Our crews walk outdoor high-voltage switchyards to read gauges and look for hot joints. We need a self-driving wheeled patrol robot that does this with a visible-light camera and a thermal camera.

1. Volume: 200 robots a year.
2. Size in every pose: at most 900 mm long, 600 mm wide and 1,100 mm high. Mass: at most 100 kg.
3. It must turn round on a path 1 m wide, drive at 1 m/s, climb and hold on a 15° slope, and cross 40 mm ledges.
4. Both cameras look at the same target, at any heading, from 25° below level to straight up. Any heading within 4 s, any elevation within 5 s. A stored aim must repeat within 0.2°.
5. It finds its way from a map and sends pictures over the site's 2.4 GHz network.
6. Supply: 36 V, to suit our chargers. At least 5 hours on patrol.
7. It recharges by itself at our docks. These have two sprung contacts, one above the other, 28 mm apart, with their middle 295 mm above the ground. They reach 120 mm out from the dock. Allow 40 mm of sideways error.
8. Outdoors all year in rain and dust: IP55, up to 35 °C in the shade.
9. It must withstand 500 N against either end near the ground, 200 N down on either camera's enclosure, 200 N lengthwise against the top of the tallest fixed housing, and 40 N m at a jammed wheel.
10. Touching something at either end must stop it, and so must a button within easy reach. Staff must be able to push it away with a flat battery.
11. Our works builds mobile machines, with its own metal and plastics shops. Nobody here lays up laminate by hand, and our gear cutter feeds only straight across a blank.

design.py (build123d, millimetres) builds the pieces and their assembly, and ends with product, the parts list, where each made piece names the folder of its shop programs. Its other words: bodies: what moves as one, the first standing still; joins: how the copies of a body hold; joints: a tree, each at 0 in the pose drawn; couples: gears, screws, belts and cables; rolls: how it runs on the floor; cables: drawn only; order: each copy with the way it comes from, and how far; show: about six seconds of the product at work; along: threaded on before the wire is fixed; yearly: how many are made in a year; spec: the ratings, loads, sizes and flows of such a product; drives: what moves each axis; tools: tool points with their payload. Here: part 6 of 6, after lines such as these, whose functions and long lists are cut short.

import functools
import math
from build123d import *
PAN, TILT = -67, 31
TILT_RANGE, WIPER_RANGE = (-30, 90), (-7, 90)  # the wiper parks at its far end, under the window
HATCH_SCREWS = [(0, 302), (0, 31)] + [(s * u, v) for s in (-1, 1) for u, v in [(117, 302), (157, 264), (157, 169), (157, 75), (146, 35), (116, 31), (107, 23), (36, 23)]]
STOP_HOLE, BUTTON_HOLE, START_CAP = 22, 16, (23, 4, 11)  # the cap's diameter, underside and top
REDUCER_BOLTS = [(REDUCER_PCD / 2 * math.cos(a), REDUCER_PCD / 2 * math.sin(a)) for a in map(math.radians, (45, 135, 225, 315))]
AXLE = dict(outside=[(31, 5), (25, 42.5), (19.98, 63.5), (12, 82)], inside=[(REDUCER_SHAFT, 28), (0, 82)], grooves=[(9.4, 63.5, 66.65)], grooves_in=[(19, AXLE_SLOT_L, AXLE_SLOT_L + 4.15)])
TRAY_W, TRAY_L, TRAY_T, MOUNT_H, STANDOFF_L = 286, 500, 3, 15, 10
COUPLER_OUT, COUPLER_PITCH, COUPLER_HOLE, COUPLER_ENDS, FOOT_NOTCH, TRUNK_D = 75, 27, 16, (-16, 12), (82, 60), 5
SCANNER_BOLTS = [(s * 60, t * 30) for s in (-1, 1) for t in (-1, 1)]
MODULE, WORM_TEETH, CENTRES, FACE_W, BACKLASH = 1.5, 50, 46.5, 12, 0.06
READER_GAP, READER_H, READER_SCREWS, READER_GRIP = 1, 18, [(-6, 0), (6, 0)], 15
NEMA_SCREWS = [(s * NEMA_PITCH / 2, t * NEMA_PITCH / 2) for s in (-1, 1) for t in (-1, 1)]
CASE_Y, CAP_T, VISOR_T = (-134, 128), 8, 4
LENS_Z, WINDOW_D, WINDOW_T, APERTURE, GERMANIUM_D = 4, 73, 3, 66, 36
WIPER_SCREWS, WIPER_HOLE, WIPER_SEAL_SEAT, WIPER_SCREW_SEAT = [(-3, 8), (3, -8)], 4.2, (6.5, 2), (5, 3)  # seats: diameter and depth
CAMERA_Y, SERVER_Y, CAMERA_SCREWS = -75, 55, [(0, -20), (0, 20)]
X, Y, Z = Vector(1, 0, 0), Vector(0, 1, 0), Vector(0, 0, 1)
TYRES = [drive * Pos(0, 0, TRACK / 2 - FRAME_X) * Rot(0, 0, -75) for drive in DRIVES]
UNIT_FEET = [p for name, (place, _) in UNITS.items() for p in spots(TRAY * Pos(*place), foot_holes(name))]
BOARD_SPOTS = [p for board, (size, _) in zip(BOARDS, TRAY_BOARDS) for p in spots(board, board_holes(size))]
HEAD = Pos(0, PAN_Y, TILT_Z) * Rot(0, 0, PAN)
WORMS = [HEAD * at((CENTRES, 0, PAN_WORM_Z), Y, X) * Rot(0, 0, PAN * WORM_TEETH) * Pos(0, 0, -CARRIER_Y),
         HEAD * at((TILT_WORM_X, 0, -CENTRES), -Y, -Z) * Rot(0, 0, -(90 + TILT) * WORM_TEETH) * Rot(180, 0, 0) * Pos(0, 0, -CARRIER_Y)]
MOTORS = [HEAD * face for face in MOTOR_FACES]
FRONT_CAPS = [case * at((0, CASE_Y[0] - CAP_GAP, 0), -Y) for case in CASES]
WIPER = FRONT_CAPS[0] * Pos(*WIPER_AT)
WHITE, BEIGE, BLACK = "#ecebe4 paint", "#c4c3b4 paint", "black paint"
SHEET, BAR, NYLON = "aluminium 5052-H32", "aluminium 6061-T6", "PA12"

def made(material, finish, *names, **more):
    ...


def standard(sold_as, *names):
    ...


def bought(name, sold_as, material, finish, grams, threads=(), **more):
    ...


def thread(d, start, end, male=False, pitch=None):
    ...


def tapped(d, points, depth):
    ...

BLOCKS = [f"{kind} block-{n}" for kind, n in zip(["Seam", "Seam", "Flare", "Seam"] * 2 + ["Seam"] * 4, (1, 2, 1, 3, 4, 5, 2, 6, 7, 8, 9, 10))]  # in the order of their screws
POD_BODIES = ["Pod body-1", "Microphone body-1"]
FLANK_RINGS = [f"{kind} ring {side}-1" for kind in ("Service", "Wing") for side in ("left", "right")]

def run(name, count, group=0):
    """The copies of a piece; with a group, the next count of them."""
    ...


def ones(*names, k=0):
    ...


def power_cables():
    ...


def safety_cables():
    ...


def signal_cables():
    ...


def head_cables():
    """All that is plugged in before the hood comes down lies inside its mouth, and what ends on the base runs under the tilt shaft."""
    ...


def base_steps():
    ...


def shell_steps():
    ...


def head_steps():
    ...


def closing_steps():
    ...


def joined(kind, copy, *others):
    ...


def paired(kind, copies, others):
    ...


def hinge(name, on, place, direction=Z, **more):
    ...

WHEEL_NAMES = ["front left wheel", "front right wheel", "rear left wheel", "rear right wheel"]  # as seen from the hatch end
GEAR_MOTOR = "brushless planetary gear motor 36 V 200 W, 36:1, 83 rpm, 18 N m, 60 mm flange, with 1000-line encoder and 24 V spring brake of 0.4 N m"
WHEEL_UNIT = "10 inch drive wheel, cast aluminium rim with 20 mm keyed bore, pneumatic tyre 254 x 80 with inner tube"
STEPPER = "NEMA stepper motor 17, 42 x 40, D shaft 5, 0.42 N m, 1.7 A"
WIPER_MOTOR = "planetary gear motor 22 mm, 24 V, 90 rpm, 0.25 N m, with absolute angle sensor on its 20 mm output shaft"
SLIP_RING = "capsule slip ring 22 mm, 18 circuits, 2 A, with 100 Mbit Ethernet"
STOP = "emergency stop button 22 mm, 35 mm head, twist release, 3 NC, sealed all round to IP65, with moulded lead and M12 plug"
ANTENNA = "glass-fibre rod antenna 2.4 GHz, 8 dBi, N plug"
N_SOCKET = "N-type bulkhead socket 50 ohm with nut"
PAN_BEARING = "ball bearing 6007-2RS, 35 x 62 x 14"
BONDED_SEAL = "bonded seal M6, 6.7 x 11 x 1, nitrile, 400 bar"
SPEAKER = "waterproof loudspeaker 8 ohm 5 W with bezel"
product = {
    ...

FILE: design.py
    "pieces": {
        **made(SHEET, BLACK, "Side plate", "Belly pan", "End frame", "Deck flange"),
        **made(BAR, BLACK, "Ledge"),
        **made(SHEET, "aluminium", "Deck plate", "Tray", "Foot plate", "Column plate", "Mast plate", "Board bracket", "Motor plate", "Tilt motor plate", "Camera sled"),
        **made("stainless spring steel 301", "stainless steel", "Retainer", "Riser shim"),
        **made("stainless spring steel 301", "blackened steel", "Wiper arm", flexible=True),
        **made(BAR, "aluminium", "Tray bar", "Battery rail", "Cleat", "Column tube", "Mast tube", "Slip ring tube", "Worm carrier", "Riser"),
        **made(BAR, "#303134 anodised", "Axle housing", "Pan hub", "Lens ring"),
        **made("steel C45", "zinc steel", "Axle", threads=[thread(12, (0, 0, AXLE["grooves"][0][2]), (0, 0, AXLE["outside"][-1][1]), True)]),
        **made("steel C45", "zinc steel", "Pan spindle", "Hub clamp"),
        **made("stainless steel 303", "stainless steel", "Seal sleeve", "Tilt shaft", "Axle spacer", "Pan spacer"),
        **made("alloy steel 42CrMo4", "steel", "Worm"),
        **made("phosphor bronze", "bronze", "Pan wheel", "Tilt wheel"),
        **made("ABS", "#1c1c1e plastic", "Bumper beam"),
        **made("PA6", WHITE, "Body shell"),
        **made(SHEET, WHITE, "Front hatch", "Rear hatch", "Service cover"),
        **made(SHEET, "#173a7d paint", "Wing cover"),
        **made("ASA", "#ecebe4 plastic", "Pedestal front", "Pedestal rear", "Tower front", "Tower rear"),
        **made(NYLON, WHITE, "Dock frame", "Sensor pocket", "Antenna wedge", "Slot liner"),
        **made(NYLON, "white plastic", "Service ring left", "Service ring right", "Wing ring left", "Wing ring right", "Seam block", "Flare block", "Antenna backing"),
        **made(NYLON, "black plastic", "Front corner", "Rear corner", "Dock insulator"),
        **made("foam", "black foam", "Hatch gasket", "Deck gasket", "Deck pad", "Cover gasket"),
        **made("rubber EPDM", "black rubber", "Housing gasket"),
        **made("brass C260", "brass", "Charging strip"),
        **made("stainless steel 304", "stainless steel", "Name plate"),
        **made("stainless steel 304", "blackened steel", "Wiper hub"),
        **made("aluminium A356", BEIGE, "Head hood", "Zoom cap", "Thermal cap", "Rear cap"),
        **made(BAR, BEIGE, "Head base", "Bearing cap", "Tilt hub", "Pod body", "Microphone body", "Lamp bezel", "Microphone nose"),
        **made("aluminium 6063-T6", BEIGE, "Zoom housing", "Thermal housing"),
        **made(SHEET, BEIGE, "Head cover", "Sun shield", "Pod yoke", "Microphone yoke"),
        **made("FR4", "green", "Power board", "Motion board", "Sensor board", "Head board"),
        **standard("BEARING 6005", "Axle bearing inner", "Axle bearing outer", "Tilt bearing inner", "Tilt bearing outer"),
        **standard("BEARING 608", "Worm bearing inner", "Worm bearing outer"),
        **standard("ISO4762 M2.5x8", "Wiper screw"),
        **standard("ISO4762 M3x6", "Stepper screw"),
        **standard("ISO4762 M3x8", "Slip ring screw"),
        **standard("ISO4762 M3x16", "Fan screw"),
        **standard("ISO4762 M4x10", "Unit screw"),
        **standard("ISO4762 M4x12", "Seam screw", "Driver screw", "Motor plate screw"),
        **standard("ISO4762 M4x16", "Carrier screw"),
        **standard("ISO4762 M4x55", "Riser screw"),
        **standard("ISO4762 M5x16", "Scanner bolt", "Hub bolt", "Base bolt", "Battery screw", "Release screw"),
        **standard("ISO4762 M5x20", "Reducer bolt", "Tray bar screw", "Clamp screw"),
        **standard("ISO4762 M5x25", "Cleat bolt"),
        **standard("ISO4762 M6x16", "Foot bolt"),
        **standard("ISO4762 M6x20", "Spindle bolt", "Housing bolt"),
        **standard("ISO7380 M3x4", "Blade screw"),
        **standard("ISO7380 M3x6", "Board screw", "Camera screw", "Service screw"),
        **standard("ISO7380 M3x8", "Retainer screw", "Head cover screw", "Shield screw", "Pod screw"),
        **standard("ISO7380 M3x20", "Reader screw"),
        **standard("ISO7380 M4x8", "Yoke screw", "Clip screw"),
        **standard("ISO7380 M4x10", "Hatch screw", "Bracket screw", "Filter screw"),
        **standard("ISO7380 M4x12", "Lip screw"),
        **standard("ISO7380 M5x10", "Pod pivot"),
        **standard("ISO7380 M6x35", "Bumper bolt"),
        **standard("ISO10642 M4x12", "Lower hub screw"),
        **standard("ISO10642 M4x16", "Rail screw", "Bearing cap screw"),
        **standard("ISO10642 M4x20", "End cap screw", "Sled screw"),
        **standard("ISO10642 M4x25", "Tilt hub screw"),
        **bought("Deck screw", "sealing screw M4 x 16, countersunk as ISO 10642, with an O-ring under its head, stainless A2", "stainless steel", "stainless steel", 1.8, [thread(4, (0, 0, -3), (0, 0, -16), True)]),
        **standard("ISO4026 M3x4", "Wiper set screw"),
        **standard("ISO4026 M3x5", "Motor set screw"),
        **standard("ISO4026 M4x5", "Worm set screw"),
        **standard("ISO4026 M5x8", "Wheel set screw"),
        **standard("TAPPING 2.2x6.5", "Name plate screw"),
        **standard("TAPPING 2.2x13", "Antenna screw"),
        **standard("TAPPING 2.9x9.5", "Dock screw"),
        **standard("ISO4032 M4", "Strip nut", "Lug nut"),
        **standard("ISO10511 M3", "Fan nut"),
        **standard("ISO10511 M4", "Tray nut"),
        **standard("ISO7040 M6", "Bumper nut"),
        **standard("ISO7089 M4", "Strip washer", "Motor plate washer", "Carrier washer"),
        **standard("ISO7089 M6", "Bumper washer"),
        **bought("Axle nut", "flanged lock nut DIN 6926 M12, stainless A2", "stainless steel", "stainless steel", 24, [thread(12, (0, 0, 0), (0, 0, 16))]),
        **standard("ISO2338 4x16", "Base dowel", "Carrier dowel"),
        **standard("ISO2338 5x24", "Stop pin"),
        **standard("STANDOFF M3x10", "Tray standoff"),
        **standard("STANDOFF M3x8", "Head standoff"),
        **standard("STANDOFF M4x25", "Sled leg"),
        **standard("STANDOFF M4x8", "Hatch standoff"),  # the hatch is drawn down on to them, and so squeezes its gasket by a third
        **standard("CLINCH M4", "Unit nut", "Clip nut"),
        **standard("CLINCH M6", "Housing nut"),
        **bought("Strip stud", "weld stud M4 x 20, ISO 13918 PT, brass", "brass", "brass", 2, [thread(4, (0, 0, 2), (0, 0, 20), True)]),
        **bought("Ring lug", "crimp ring terminal M4, bare, 4-6 mm2", "copper", "tin", 1.5),
        **bought("Bonded seal", BONDED_SEAL, "steel", "zinc steel", 0.32),
        **bought("Bonded seal lip", BONDED_SEAL, "rubber", "black rubber", 0.023),
        **bought("Worm shim", "shim ring 8 x 14 x 0.5, steel, DIN 988", "steel", "steel", 0.4),
        **bought("Tilt shim", "shim ring 25 x 35 x 0.5, steel, DIN 988", "steel", "steel", 1.8),
        "Seam insert": {"bought": "INSERT M4x8"},
        "Service insert": {"bought": "INSERT M3x5"},
        "Wiper seal": {"bought": "ORING 4x1.5"},
        "Housing seal": {"bought": "ORING 25x1.5"},
        "Hub face seal": {"bought": "ORING 32x2"},
        **bought("Motor key", "parallel key DIN 6885 A 5 x 5 x 20", "steel C45", "steel", 4),
        **bought("Wheel key", "parallel key DIN 6885 A 6 x 6 x 18", "steel C45", "steel", 5),
        **bought("Tilt key", "parallel key DIN 6885 A 8 x 7 x 20", "steel C45", "steel", 8),
        **bought("Pan key", "parallel key DIN 6885 A 10 x 8 x 22", "steel C45", "steel", 12),
        **bought("Axle circlip", "bore circlip DIN 472 47 x 1.75", "spring steel", "blackened steel", 7, flexible=True),
        **bought("Pan circlip", "bore circlip DIN 472 62 x 2", "spring steel", "blackened steel", 11, flexible=True),
        **bought("Axle seal", "rotary shaft seal 30 x 40 x 7, type AS, nbr", "rubber", "black rubber", 9),
        **bought("Pan seal", "rotary shaft seal 45 x 62 x 8, type A, nbr", "rubber", "black rubber", 22),
        **bought("Tilt seal", "rotary shaft seal 25 x 40 x 7, type AS, nbr", "rubber", "black rubber", 12),
        **bought("Pan bearing inner", PAN_BEARING, "bearing steel", "steel", 55),
        **bought("Pan bearing outer", PAN_BEARING, "bearing steel", "steel", 100),
        **bought("Spindle nut", "slotted lock nut KM7, M35 x 1.5", "steel", "steel", 65, [thread(35, (0, 0, 0), (0, 0, 8), pitch=1.5)]),
        **bought("Eye bolt", "ring bolt M6 x 13, 28 mm across the eye, stainless A2", "stainless steel", "stainless steel", 25, [thread(6, (0, 0, 0), (0, 0, -13), True)]),
        **bought("Bumper sleeve", "spacer sleeve 8 x 6.2 x 18, stainless A2", "stainless steel", "stainless steel", 3),
        **bought("Cleat sleeve", "spacer sleeve 8 x 5.3 x 8, stainless A2", "stainless steel", "stainless steel", 1.8),
        **bought("Grommet", "split push-in rubber grommet for a 12 mm hole and a 3 mm cable, epdm, IP65", "rubber", "black rubber", 1.5),
        **bought("Pod grommet", "split push-in rubber sleeve grommet for a 10 mm hole and a 3 mm cable, 14 long, epdm", "rubber", "black rubber", 1.7),
        **bought("Port grommet", "split rubber grommet for a 22 mm hole, with two holes for 3 mm cables, epdm, IP65", "rubber", "black rubber", 5),
        **bought("Post grommet", "split rubber grommet for a 22 mm hole, with two holes for 5 mm cables, epdm, IP65", "rubber", "black rubber", 4.6),
        **bought("Deck cord", "closed-cell sponge cord 4 mm, epdm, joined to a ring of 1750 mm", "foam", "black foam", 9, flexible=True),
        **bought("Lead clip", "open cable clip 6.4 mm for an M4 screw", "PA6", "white plastic", 0.6),
        **{name: entry for kind, ways in (("Power", "A-coded, 8 ways, 2 A"), ("Network", "D-coded, Ethernet"), ("Sensor", "A-coded, 12 ways, 1.5 A"), ("Stop", "A-coded, 17 ways, 1.5 A")) for name, entry in
           bought(f"{kind} coupler", f"M12 panel feed-through coupler, {ways}, M16 x 1.5 body with seal, IP67", "brass", "nickel", 26, [thread(COUPLER_HOLE, (0, 0, -1), (0, 0, COUPLER_ENDS[0]), True, 1.5)]).items()},
        **bought("Coupler nut", "panel nut M16 x 1.5", "brass", "nickel", 4, [thread(COUPLER_HOLE, (0, 0, 0), (0, 0, 4), pitch=1.5)]),
        **bought("Drain valve", "push-in duckbill drain valve for a 12 mm hole, silicone", "silicone", "black rubber", 1.1),
        **bought("Slip ring coupling", "silicone hose 11 x 2.5, 30 long", "silicone", "black rubber", 3.3),
        **bought("Breather", "pressure-equalising vent plug M6 with membrane and seal, IP67", "stainless steel", "stainless steel", 5, [thread(6, (0, 0, 0), (0, 0, -7), True)]),
        **bought("Gear motor", GEAR_MOTOR, "steel", "dark grey paint", 2300, tapped(5, REDUCER_BOLTS, -12)),
        **bought("Gear motor shaft", GEAR_MOTOR, "steel", "steel", 60),
        **bought("Wheel", WHEEL_UNIT, "aluminium", "aluminium", 420),
        **bought("Tyre", WHEEL_UNIT, "rubber", "black rubber", 1000),
        **bought("Safety edge", "pressure-sensitive safety edge 26 x 22, 530 long, with end caps and 8.2 kohm end resistor, on a self-adhesive rail", "rubber", "#26282b rubber", 220),
        **bought("Battery", "lithium iron phosphate pack 36 V 50 Ah in a flame-retardant slide-in case with handle, with protection, balancing, thermistors, charge gauge on CAN and an on/off input", "steel", "#2b4a7a paint", 17000),
        **bought("Motor driver", "dual brushless servo driver 20 to 60 V, 2 x 15 A (30 A peak), CAN, with soft start, two-channel safe torque off, an inhibit input for each direction, and brake outputs on a supply of their own, with a second input that frees them", "aluminium", BLACK, 420),
        **bought("Battery foam", "self-adhesive foam strip 20 x 6, 40 long, epdm", "foam", "black foam", 0.8),
        **bought("Main switch", "battery isolator switch 48 V 100 A, for a 22 mm hole, IP65", "PA6-GF30", "black plastic", 95, [thread(STOP_HOLE, (0, 0, -1), (0, 0, 12), True, 1.5)]),
        **bought("Charger socket", "two-pole panel socket 22 mm with cap, 60 V 25 A, IP67", "PA6-GF30", "black plastic", 30, [thread(STOP_HOLE, (0, 0, -1), (0, 0, -16), True, 1.5)]),
        **bought("Service nut", "panel nut M22 x 1.5", "brass", "nickel", 8, [thread(STOP_HOLE, (0, 0, 0), (0, 0, 5), pitch=1.5)]),
        **bought("Tow switch", "key switch 16 mm, 1 NO and 2 NC, key held while turned, IP65", "PA6", "black plastic", 24, [thread(BUTTON_HOLE, (0, 0, -1), (0, 0, -16), True, 1)]),
        **bought("Charge fuse", "cartridge fuse 6.3 x 32, 125 V DC 15 A, in a panel holder 16 mm with screw cap, IP67", "PBT-GF30", "black plastic", 22, [thread(BUTTON_HOLE, (0, 0, -1), (0, 0, -16), True, 1)]),
        **bought("Small port nut", "panel nut M16 x 1", "brass", "nickel", 4, [thread(BUTTON_HOLE, (0, 0, 0), (0, 0, 4), pitch=1)]),
        **bought("Release unit", "brake release unit 24 V 2 A: lithium iron phosphate battery 1.5 Ah with charger, protection and thermistor, and an output that two contacts in series switch", "ABS", "grey plastic", 480),
        **bought("Filter fan", "surface-mounted filter fan 24 V 6 W with thermostat, guard and rain cowl, 40 m3/h through both mats, IP55", "ABS", "dark grey plastic", 290),
        **bought("Outlet filter", "surface-mounted outlet filter with rain cowl, IP55", "ABS", "dark grey plastic", 130),
        **bought("Tray mount", "rubber buffer mount 15 x 15 M4, two studs 10 mm", "rubber", "black rubber", 8, [thread(4, (0, 0, 0), (0, 0, -10), True), thread(4, (0, 0, MOUNT_H), (0, 0, MOUNT_H + 10), True)]),
        **bought("Computer", "fanless computer 9 to 36 V 25 W, with an audio amplifier for 8 ohm", "aluminium", "dark grey paint", 1000),
        **bought("Network switch", "five-port Ethernet switch 24 V 3 W", "steel", "#30506e paint", 220),
        **bought("Wireless bridge", "802.11n wireless bridge 24 V 8 W, two antenna ports", "aluminium", "light grey paint", 300),
        **bought("Inertial unit", "six-axis inertial unit 5 V 0.4 W", "aluminium", "orange paint", 50),
        **bought("Converter", "DC converter 36 V to 24 V, 10 A 240 W", "aluminium", "aluminium", 480),
        **bought("Main fuse", "bolt-down fuse 58 V 50 A in its holder", "PBT-GF30", "black plastic", 70),
        **bought("Minus bar", "covered busbar with five studs, 100 A", "PBT-GF30", "black plastic", 70),
        **bought("Safety controller", "safety controller 24 V 3 W for vehicles, category 3 PL d: two-channel stop, two 8.2 kohm edges, mode switch, monitored reset, contactor feedback, timed 2 A outputs, CAN", "PC", "yellow plastic", 280),
        **bought("Drive contactor", "sealed DC contactor 100 A with mirror contact, coil 24 V 4 W", "PA6-GF30", "black plastic", 190),
        **bought("Charge diode", "ideal diode module 60 V 30 A", "aluminium", BLACK, 35),
        **bought("Charge contactor", "sealed DC contactor 50 A, coil 24 V 4 W", "PA6-GF30", "black plastic", 180),
        **bought("Laser scanner", "outdoor laser scanner 190 degrees, 80 m, 25 Hz, 24 V 22 W, Ethernet", "aluminium", "#121316 paint", 3700, tapped(5, SCANNER_BOLTS, 12)),
        **bought("Range sensor", "optical range sensor 14 mm, 5 V 0.2 W, RS-485, sealed", "PC", "#2a1512 plastic", 6),
        **bought("Sonar disc", "ultrasonic range sensor 43 mm, 5 V 0.1 W, RS-485, sealed", "ABS", "#1d3f8f plastic", 30),
        **bought("Sonar probe", "ultrasonic probe 17 mm, 5 V 0.1 W, RS-485, sealed", "aluminium", "dark grey paint", 8),
        **bought("Dock sonar", "ultrasonic docking sensor 34 mm, 5 V 0.1 W, RS-485, sealed", "ABS", "#c9d6e2 plastic", 20),
        **bought("Speaker", SPEAKER, "ABS", "black plastic", 70),
        **bought("Speaker bezel", SPEAKER, "ABS", "chrome", 8),
        **bought("Stop button", STOP, "PA6", "black plastic", 35, [thread(STOP_HOLE, (0, 0, -1), (0, 0, -16), True, 1.5)]),
        **bought("Stop head", STOP, "PA6", "red plastic", 10),
        **bought("Stop nut", "panel nut M22 x 1.5", "brass", "nickel", 8, [thread(STOP_HOLE, (0, 0, 0), (0, 0, 5), pitch=1.5)]),
        **bought("Status lamp", "LED signal lamp 16 mm, green, 5 V 0.1 W, IP65", "PC", "#63e07e plastic", 14, [thread(BUTTON_HOLE, (0, 0, -1), (0, 0, -16), True, 1)]),
        **bought("Start button", "push button 16 mm with rubber cap, 2 NO, IP65", "PA6", "black plastic", 16, [thread(BUTTON_HOLE, (0, 0, -1), (0, 0, -16), True, 1)]),
        **bought("Button nut", "panel nut M16 x 1", "brass", "nickel", 4, [thread(BUTTON_HOLE, (0, 0, 0), (0, 0, 4), pitch=1)]),
        **bought("Antenna socket", N_SOCKET, "brass", "brass", 40, [thread(16, (0, 0, -1), (0, 0, -18), True, 1.06), thread(16, (0, 0, 3), (0, 0, 14), True, 1.06)]),
        **bought("Antenna nut", "panel nut 5/8-24", "brass", "nickel", 4, [thread(16, (0, 0, 0), (0, 0, 4), pitch=1.06)]),
        **bought("Antenna base", ANTENNA, "brass", "chrome", 90, [thread(16, (0, 0, 0), (0, 0, 11), pitch=1.06)]),
        **bought("Antenna rod", ANTENNA, "glass fibre", "#4b5054 plastic", 110),
        **bought("Slip ring", SLIP_RING, "PC", "black plastic", 35),
        **bought("Slip ring rotor", SLIP_RING, "PC", "black plastic", 8),
        **bought("Pan encoder ring", "absolute magnetic encoder ring 52, bore 35", "steel", "dark grey paint", 70),
        **bought("Tilt encoder ring", "absolute magnetic encoder ring 41, bore 30", "steel", "dark grey paint", 36),
        **bought("Encoder reader", "magnetic encoder reader 5 V, 18 bit, SSI", "aluminium", BLACK, 10, tapped(3, READER_SCREWS, 6)),
        **bought("Stepper", STEPPER, "steel", BLACK, 275, tapped(3, NEMA_SCREWS, -4.5)),
        **bought("Stepper shaft", STEPPER, "stainless steel", "steel", 8),
        **bought("Worm pulley", "timing pulley GT2, 40 teeth, 6 mm belt, bore 8", "aluminium", "aluminium", 15, [thread(4, (4, 0, 3.5), (9, 0, 3.5))]),
        **bought("Motor pulley", "timing pulley GT2, 20 teeth, 6 mm belt, bore 5", "aluminium", "aluminium", 6, [thread(3, (2.5, 0, 3.5), (7.5, 0, 3.5))]),
        **bought("Belt", "timing belt round-tooth 2 mm, 6 wide, endless, 158 long, 79 teeth", "rubber", "black rubber", 1.2, flexible=True),
        **bought("Zoom camera", "block camera 1080p, 30 x zoom, 12 V 5 W", "aluminium", BLACK, 270, tapped(3, CAMERA_SCREWS, 6)),
        **bought("Thermal camera", "radiometric thermal imager 640 x 480, 25 mm lens, 12 V 4 W", "aluminium", BLACK, 300, tapped(3, CAMERA_SCREWS, 6)),
        **bought("Video server", "video encoder and camera controller 9 to 28 V 4 W, with two Ethernet ports, audio input, 12 V outputs, and a wiper drive with angle input and a supply of its own", "aluminium", "grey paint", 120, tapped(3, CAMERA_SCREWS, 6)),
        **bought("Fan", "fan 40 x 10, 12 V 1 W", "PBT-GF30", "black plastic", 14),
        **bought("Zoom window", "optical window 72.4 x 3, coated", "glass", "#aeb6c6 glass", 31),
        **bought("Germanium window", "germanium window 35.6 x 2, hard coated", "glass", "#d9c4d6 paint", 11),  # germanium with an anti-reflection coat
        **bought("Lamp glass", "toughened glass disc 47.8 x 3", "glass", "clear", 13),
        **bought("Lamp module", "LED spot module 42 mm, 12 V 5 W, with reflector", "aluminium", "chrome", 40),
        **bought("Microphone", "weatherproof sound pickup 16 mm, 12 V 0.2 W", "aluminium", "aluminium", 9),
        **bought("Wiper motor", WIPER_MOTOR, "steel", "steel", 85, tapped(2.5, WIPER_SCREWS, -4)),
        **bought("Wiper shaft", WIPER_MOTOR, "stainless steel", "steel", 3),
        **bought("Wiper blade", "camera wiper blade 68 mm", "rubber", "black rubber", 4, [thread(3, (0, 0, 9.2), (0, 0, 4.6))]),
    },
    "bodies": {
        "frame": [],
        **{name: ones("Axle", "Axle spacer", "Seal sleeve", "Gear motor shaft", "Motor key", "Wheel key", "Wheel", "Tyre", "Axle nut", k=k) + run("Axle bearing inner", 2, k)
           for k, name in enumerate(WHEEL_NAMES)},
        "pan": ones("Pan hub", "Pan circlip", "Pan seal", "Slip ring rotor", "Slip ring coupling", "Slip ring tube", "Head base", "Riser", "Riser shim", "Motor plate", "Tilt motor plate", "Board bracket",
                    "Head board", "Head hood", "Breather", "Stop pin", "Head cover", "Cover gasket") + run("Board screw", 4, 4) + [
            copy for count, names in ((2, ["Pan bearing outer", "Base dowel", "Worm carrier", "Carrier screw", "Riser screw", "Stepper", "Belt", "Bracket screw", "Encoder reader", "Tilt bearing outer", "Bearing cap", "Tilt seal"]),
                                      (4, ["Hub bolt", "Carrier washer", "Lead clip", "Clip nut", "Clip screw", "Worm bearing outer", "Retainer", "Motor plate washer", "Motor plate screw", "Head standoff", "Reader screw", "Base bolt", "Head cover screw"]),
                                      (6, ["Carrier dowel"]), (8, ["Retainer screw", "Stepper screw", "Bearing cap screw"])) for name in names for copy in run(name, count)],
        **{f"{axis} worm": ones("Worm", "Worm shim", "Worm pulley", "Worm set screw", k=k) + run("Worm bearing inner", 2, k) for k, axis in enumerate(("pan", "tilt"))},
        **{f"{axis} rotor": ones("Stepper shaft", "Motor pulley", "Motor set screw", k=k) for k, axis in enumerate(("pan", "tilt"))},
        "tilt": ones("Tilt shaft", "Tilt key", "Tilt wheel", "Wheel set screw", "Tilt shim", "Tilt encoder ring", "Zoom housing", "Thermal housing", "Zoom cap", "Thermal cap", "Zoom window", "Lens ring", "Germanium window", "Zoom camera",
                     "Thermal camera", "Wiper motor", "Wiper seal", "Pod yoke", "Microphone yoke", "Pod body", "Microphone body", "Lamp bezel", "Microphone nose", "Lamp glass", "Lamp module", "Microphone") + [
            copy for count, names in ((2, ["Tilt bearing inner", "Tilt hub", "Hub clamp", "Sun shield", "Rear cap", "Camera sled", "Video server", "Fan", "Wiper screw", "Pod grommet", "Housing seal", "Hub face seal"]),
                                      (4, ["Tilt hub screw", "Lower hub screw", "Clamp screw", "Shield screw", "Housing gasket", "Fan screw", "Fan nut", "Yoke screw", "Pod pivot", "Pod screw"]),
                                      (8, ["Camera screw", "Sled leg", "Sled screw"]), (16, ["End cap screw"])) for name in names for copy in run(name, count)],
        "wiper": ones("Wiper shaft", "Wiper hub", "Wiper set screw", "Wiper arm", "Wiper blade", "Blade screw"),
    },
    "joins": [
        # TIG fillet welds
        *[j for k in range(2) for j in joined("weld", f"Side plate-{k + 1}", "Belly pan-1", *run("End frame", 2), "Deck flange-1", *run("Ledge", 4, k))],
        *joined("weld", "Belly pan-1", *run("End frame", 2)), *joined("weld", "Deck flange-1", *run("End frame", 2)),
        *joined("weld", "Mast tube-1", "Foot plate-1", "Mast plate-1"), *joined("weld", "Column tube-1", "Foot plate-2", "Column plate-1"),
        *[j for k in range(2) for j in joined("weld", f"Charging strip-{k + 1}", *run("Strip stud", 2, k))],  # by capacitor discharge
        ["Wiper arm-1", "Wiper hub-1", "weld"],  # by laser
        *paired("press", run("Axle seal", 4), run("Axle housing", 4)), *paired("press", run("Tilt seal", 2), run("Bearing cap", 2)), *joined("press", "Pan hub-1", "Pan seal-1", *run("Pan bearing outer", 2)),
        *paired("press", run("Wheel key", 4), run("Axle", 4)),  # P9 in the shaft
        *paired("snap", run("Axle circlip", 4), run("Axle housing", 4)), ["Pan circlip-1", "Pan hub-1", "snap"],
        *joined("press", "Head base-1", *run("Base dowel", 2), *run("Carrier dowel", 4)), *joined("press", "Riser-1", *run("Carrier dowel", 2, 2)), ["Stop pin-1", "Head hood-1", "press"],
        # self-clinching: the sheet flows into a groove of each
        *joined("press", "Tray-1", *run("Tray standoff", len(BOARD_SPOTS)), *run("Unit nut", len(UNIT_FEET))), *joined("press", "Board bracket-1", *run("Head standoff", 4), *run("Clip nut", 3)),
        ["Clip nut-4", "Tilt motor plate-1", "press"],
        *[j for k in range(2) for j in joined("press", f"Camera sled-{k + 1}", *run("Sled leg", 4, k))],
        *[j for k in range(4) for j in joined("press", f"Side plate-{k % 2 + 1}", *run("Housing nut", 4, k))],
        *[j for k in range(2) for j in joined("press", f"End frame-{k + 1}", *run("Hatch standoff", len(HATCH_SCREWS), k))],
        *paired("press", run("Seam insert", len(BLOCKS)), BLOCKS), *[j for k, copy in enumerate(FLANK_RINGS) for j in joined("press", copy, *run("Service insert", 6, k))],  # knurled, and set with heat
        *paired("press", run("Post grommet", 2) + run("Port grommet", 2), ones("Mast tube", "Column tube") + run("Side plate", 2)), *paired("press", run("Pod grommet", 2), ones("Zoom housing", "Thermal housing")),
        *paired("press", run("Grommet", 4) + ["Drain valve-1"], run("Side plate", 2) + ["Belly pan-1"] * 3), *joined("press", "Slip ring coupling-1", "Slip ring rotor-1", "Slip ring tube-1"),
        ["Tilt encoder ring-1", "Tilt shaft-1", "glue"],  # retaining compound
        # bedded in polyurethane sealant, or self-adhesive
        *paired("glue", run("Antenna rod", 2), run("Antenna base", 2)), *joined("glue", "Tray bar-2", *run("Battery foam", 2)),
        *paired("glue", run("Safety edge", 2), run("Bumper beam", 2)), *paired("glue", run("Hatch gasket", 2), run("End frame", 2)), *joined("glue", "Deck plate-1", "Deck cord-1", "Deck gasket-1", *run("Deck pad", 4)),
        *joined("glue", "Body shell-1", *FLANK_RINGS, *run("Front corner", 2), *run("Rear corner", 2)),
        *paired("glue", run("Range sensor", 8), run("Front corner", 2) + run("Rear corner", 2) + run("Sensor pocket", 3) + ["Tower rear-1"]),
        *joined("glue", "Front hatch-1", "Sensor pocket-1", *run("Sonar disc", 2)), *joined("glue", "Rear hatch-1", "Sensor pocket-2", "Sensor pocket-3", "Dock sonar-1"),
        *joined("glue", "Tower rear-1", "Slot liner-1", "Speaker-1", *run("Sonar probe", 2), *BLOCKS[:8]), *joined("glue", "Pedestal front-1", *run("Sonar probe", 2, 1), *BLOCKS[8:]),
        ["Slip ring tube-1", "Board bracket-1", "glue"], ["Zoom window-1", "Zoom cap-1", "glue"], *joined("glue", "Lens ring-1", "Thermal cap-1", "Germanium window-1"),
        *joined("glue", "Lamp bezel-1", "Lamp glass-1", "Lamp module-1"), ["Microphone-1", "Microphone nose-1", "glue"],
        # Screwed flanges on a film of sealant that doesn't harden: it keeps rain out, holds nothing, and parts for service
        *paired("glue", run("Axle housing", 4), run("Side plate", 2) * 2), *joined("glue", "Deck plate-1", *run("Foot plate", 2)),
        *joined("glue", "Dock insulator-1", "Rear hatch-1", *run("Charging strip", 2)), ["Laser scanner-1", "Mast plate-1", "glue"], ["Pan spindle-1", "Column plate-1", "glue"],
        *joined("glue", "Head base-1", "Head hood-1", "Pan hub-1"), *joined("glue", "Head hood-1", *run("Bearing cap", 2)), *paired("glue", ones("Lamp bezel", "Microphone nose"), POD_BODIES),
        *[j for beam in run("Bumper beam", 2) for j in joined("glue", beam, "Belly pan-1", *run("Side plate", 2))],
        # Screws in metal threads, set screws and the spindle nut go in with medium threadlocker, which also seals those that pass a wall; it is listed as no join
    ],
    "joints": [
        *[{**hinge(name, "frame", tyre), "axis": X} for name, tyre in zip(WHEEL_NAMES, TYRES)],
        hinge("pan", "frame", HEAD),
        hinge("tilt", "pan", HEAD, -X, range=[end - TILT for end in TILT_RANGE]),
        *[hinge(f"{axis} worm", "pan", worm_at) for axis, worm_at in zip(("pan", "tilt"), WORMS)],
        *[hinge(f"{axis} rotor", "pan", motor_at, -Z) for axis, motor_at in zip(("pan", "tilt"), MOTORS)],
        hinge("wiper", "tilt", WIPER, -Z, range=list(WIPER_RANGE)),
    ],
    "couples": [
        {"follows": "pan worm", "drive": "pan", "ratio": WORM_TEETH, "between": ["Worm-1", "Pan wheel-1"]},
        {"follows": "tilt worm", "drive": "tilt", "ratio": WORM_TEETH, "between": ["Worm-2", "Tilt wheel-1"]},
        *[{"follows": f"{axis} rotor", "drive": f"{axis} worm", "between": ones("Motor pulley", "Worm pulley", k=k), "belt": f"Belt-{k + 1}"} for k, axis in enumerate(("pan", "tilt"))],
    ],
    "rolls": {"along": [0, -1, 0], "wheels": [[name, f"Tyre-{k + 1}"] for k, name in enumerate(WHEEL_NAMES)]},
    "drives": [
        *[{"joint": name, "by": ones("Gear motor", "Gear motor shaft", k=k), "rated": 18, "peak": 40, "speed": 498, "brake": True} for k, name in enumerate(WHEEL_NAMES)],
        # 100:1 at 45%, with both worms in molybdenum grease; from a third of the stepper's holding torque at 1000 rpm and half of it at 500
        {"joint": "pan", "by": ones("Stepper", "Stepper shaft"), "rated": 6, "peak": 14, "speed": 60},
        {"joint": "tilt", "by": ones("Stepper", "Stepper shaft", k=1), "rated": 9, "peak": 14, "speed": 30},
        {"joint": "wiper", "by": ones("Wiper motor", "Wiper shaft"), "rated": 0.25, "peak": 0.5, "speed": 180},
    ],
    "tools": [{"on": "Zoom cap-1", "at": (FRONT_CAPS[0] * Pos(0, LENS_Z, CAP_T)).position, "payload_kg": 0}],

    # 36 V  battery, 50 A fuse, main switch (10 mm2; branches 6 mm2): through the drive contactor to both motor drivers (4 x 7 A, 15 A each at peak), and to the converter (4 A).
    #       All returns meet on the minus bar. Holding the start button down for 3 s turns the pack's own switch on or off; the main switch only isolates it for service.
    #       The charging strips, through the charge contactor, and the charger socket feed a diode and a 15 A fuse, under the right service cover, behind the main switch (10 A), so neither is ever live from the pack.
    #       The motion board closes that contactor once it reads the dock's voltage on the strips. The pack reports charge, current and temperature to it on CAN.
    # 24 V  converter, 10 A, to the power board, with a fuse for each user: computer 1 A, switch and bridge 0.5 A, scanner 1 A, head 1.2 A, safety controller 3 A,
    #       filter fan 0.25 A, release unit's charger 0.3 A; and the charge contactor's coil.
    #       The head board passes it through two more fuses and the tilt shaft to the video servers (0.8 and 0.4 A).
    # 24 V  switched by the safety controller: the drive contactor's coil (0.2 A), the four brakes (0.3 A each), and through the slip ring the pan, tilt and wiper motors (1.5 A).
    # 24 V  release unit, 1.5 Ah of its own: the four brakes (1.2 A) for an hour's towing, through both drivers' release inputs, with the pack on, off, flat or out.
    # 12 V  each video server, 2 A: its camera, its fan, and the lamp or the microphone.
    # 5 V   power board, 1 A: motion board, inertial unit, status lamp, and on two RS-485 lines the sensor boards, with a socket for each ultrasonic and optical sensor.
    # Each wheel motor has an orange power cable and a green cable for encoder and brake to its side's driver; the drivers hang on the motion board's CAN line.
    # The pan and tilt steppers (1.5 A) hang on the head board's two drivers, the encoder readers on its inputs; both 24 V rails, RS-485 and Ethernet pass the slip ring.
    # The wiper motor and its angle sensor hang on the zoom housing's video server, the loudspeaker on the computer's own 5 W amplifier.
    # Yellow cables: the safety controller reads two contacts of the stop button, the end resistor of each safety edge, and the drive contactor's mirror contact.
    # The stop button takes away, by wire, both drivers' torque enable, the brakes' supply and the head motors' supply; the contactor opens 0.5 s later, on a robot at rest.
    # A short press of the start button resets it; that button never frees a brake, and the brakes have no levers that could be left open.
    # Only the tow switch, a key under the left service cover, frees them. Its NO contact and the stop button's third contact switch the release unit, so the stop button always brakes.
    # Its two NC contacts go to the safety controller, which gives no torque while the key is turned, and reports it.
    # The leads of head, scanner, both covers and the stop button are plugged on to seven couplers in the deck; the four kinds can't be mixed up.
    # The tub's 121 W leave with 40 m3/h of filtered air (13 W/K) and through its walls (5.5 W/K): 6.5 K, so the pack stays at 42 C on a 35 C day. The fan also runs at the dock.
    # A pressed edge stops the wheels likewise, and then inhibits only its own direction, so that the robot backs off by itself.
    "cables": power_cables() + safety_cables() + signal_cables() + head_cables(),
    "order": base_steps() + shell_steps() + head_steps() + closing_steps(),
    "show": [{"move": {"roll": 500}, "seconds": 1.5}, {"move": {"pan": -PAN, "tilt": -TILT}, "seconds": 1.2}, {"move": {"pan": 150, "tilt": 50}, "seconds": 1.6},
             {"move": {"wiper": WIPER_RANGE[1]}, "seconds": 0.5}, {"move": {"wiper": 0}, "seconds": 0.5}, {"move": {"pan": 0, "tilt": 0, "roll": 0}, "seconds": 2}],
    "spec": {"grams": 80000, "volts": 36, "ip": 55, "run_hours": 5,
             "loads": [{"on": "Bumper beam-1", "newtons": 500, "way": Y}, {"on": "Zoom housing-1", "newtons": 200, "way": -Z}, {"on": "Tower rear-1", "newtons": 200, "way": -Y},
                       {"joint": WHEEL_NAMES[0], "newton_metres": 40}]},
}
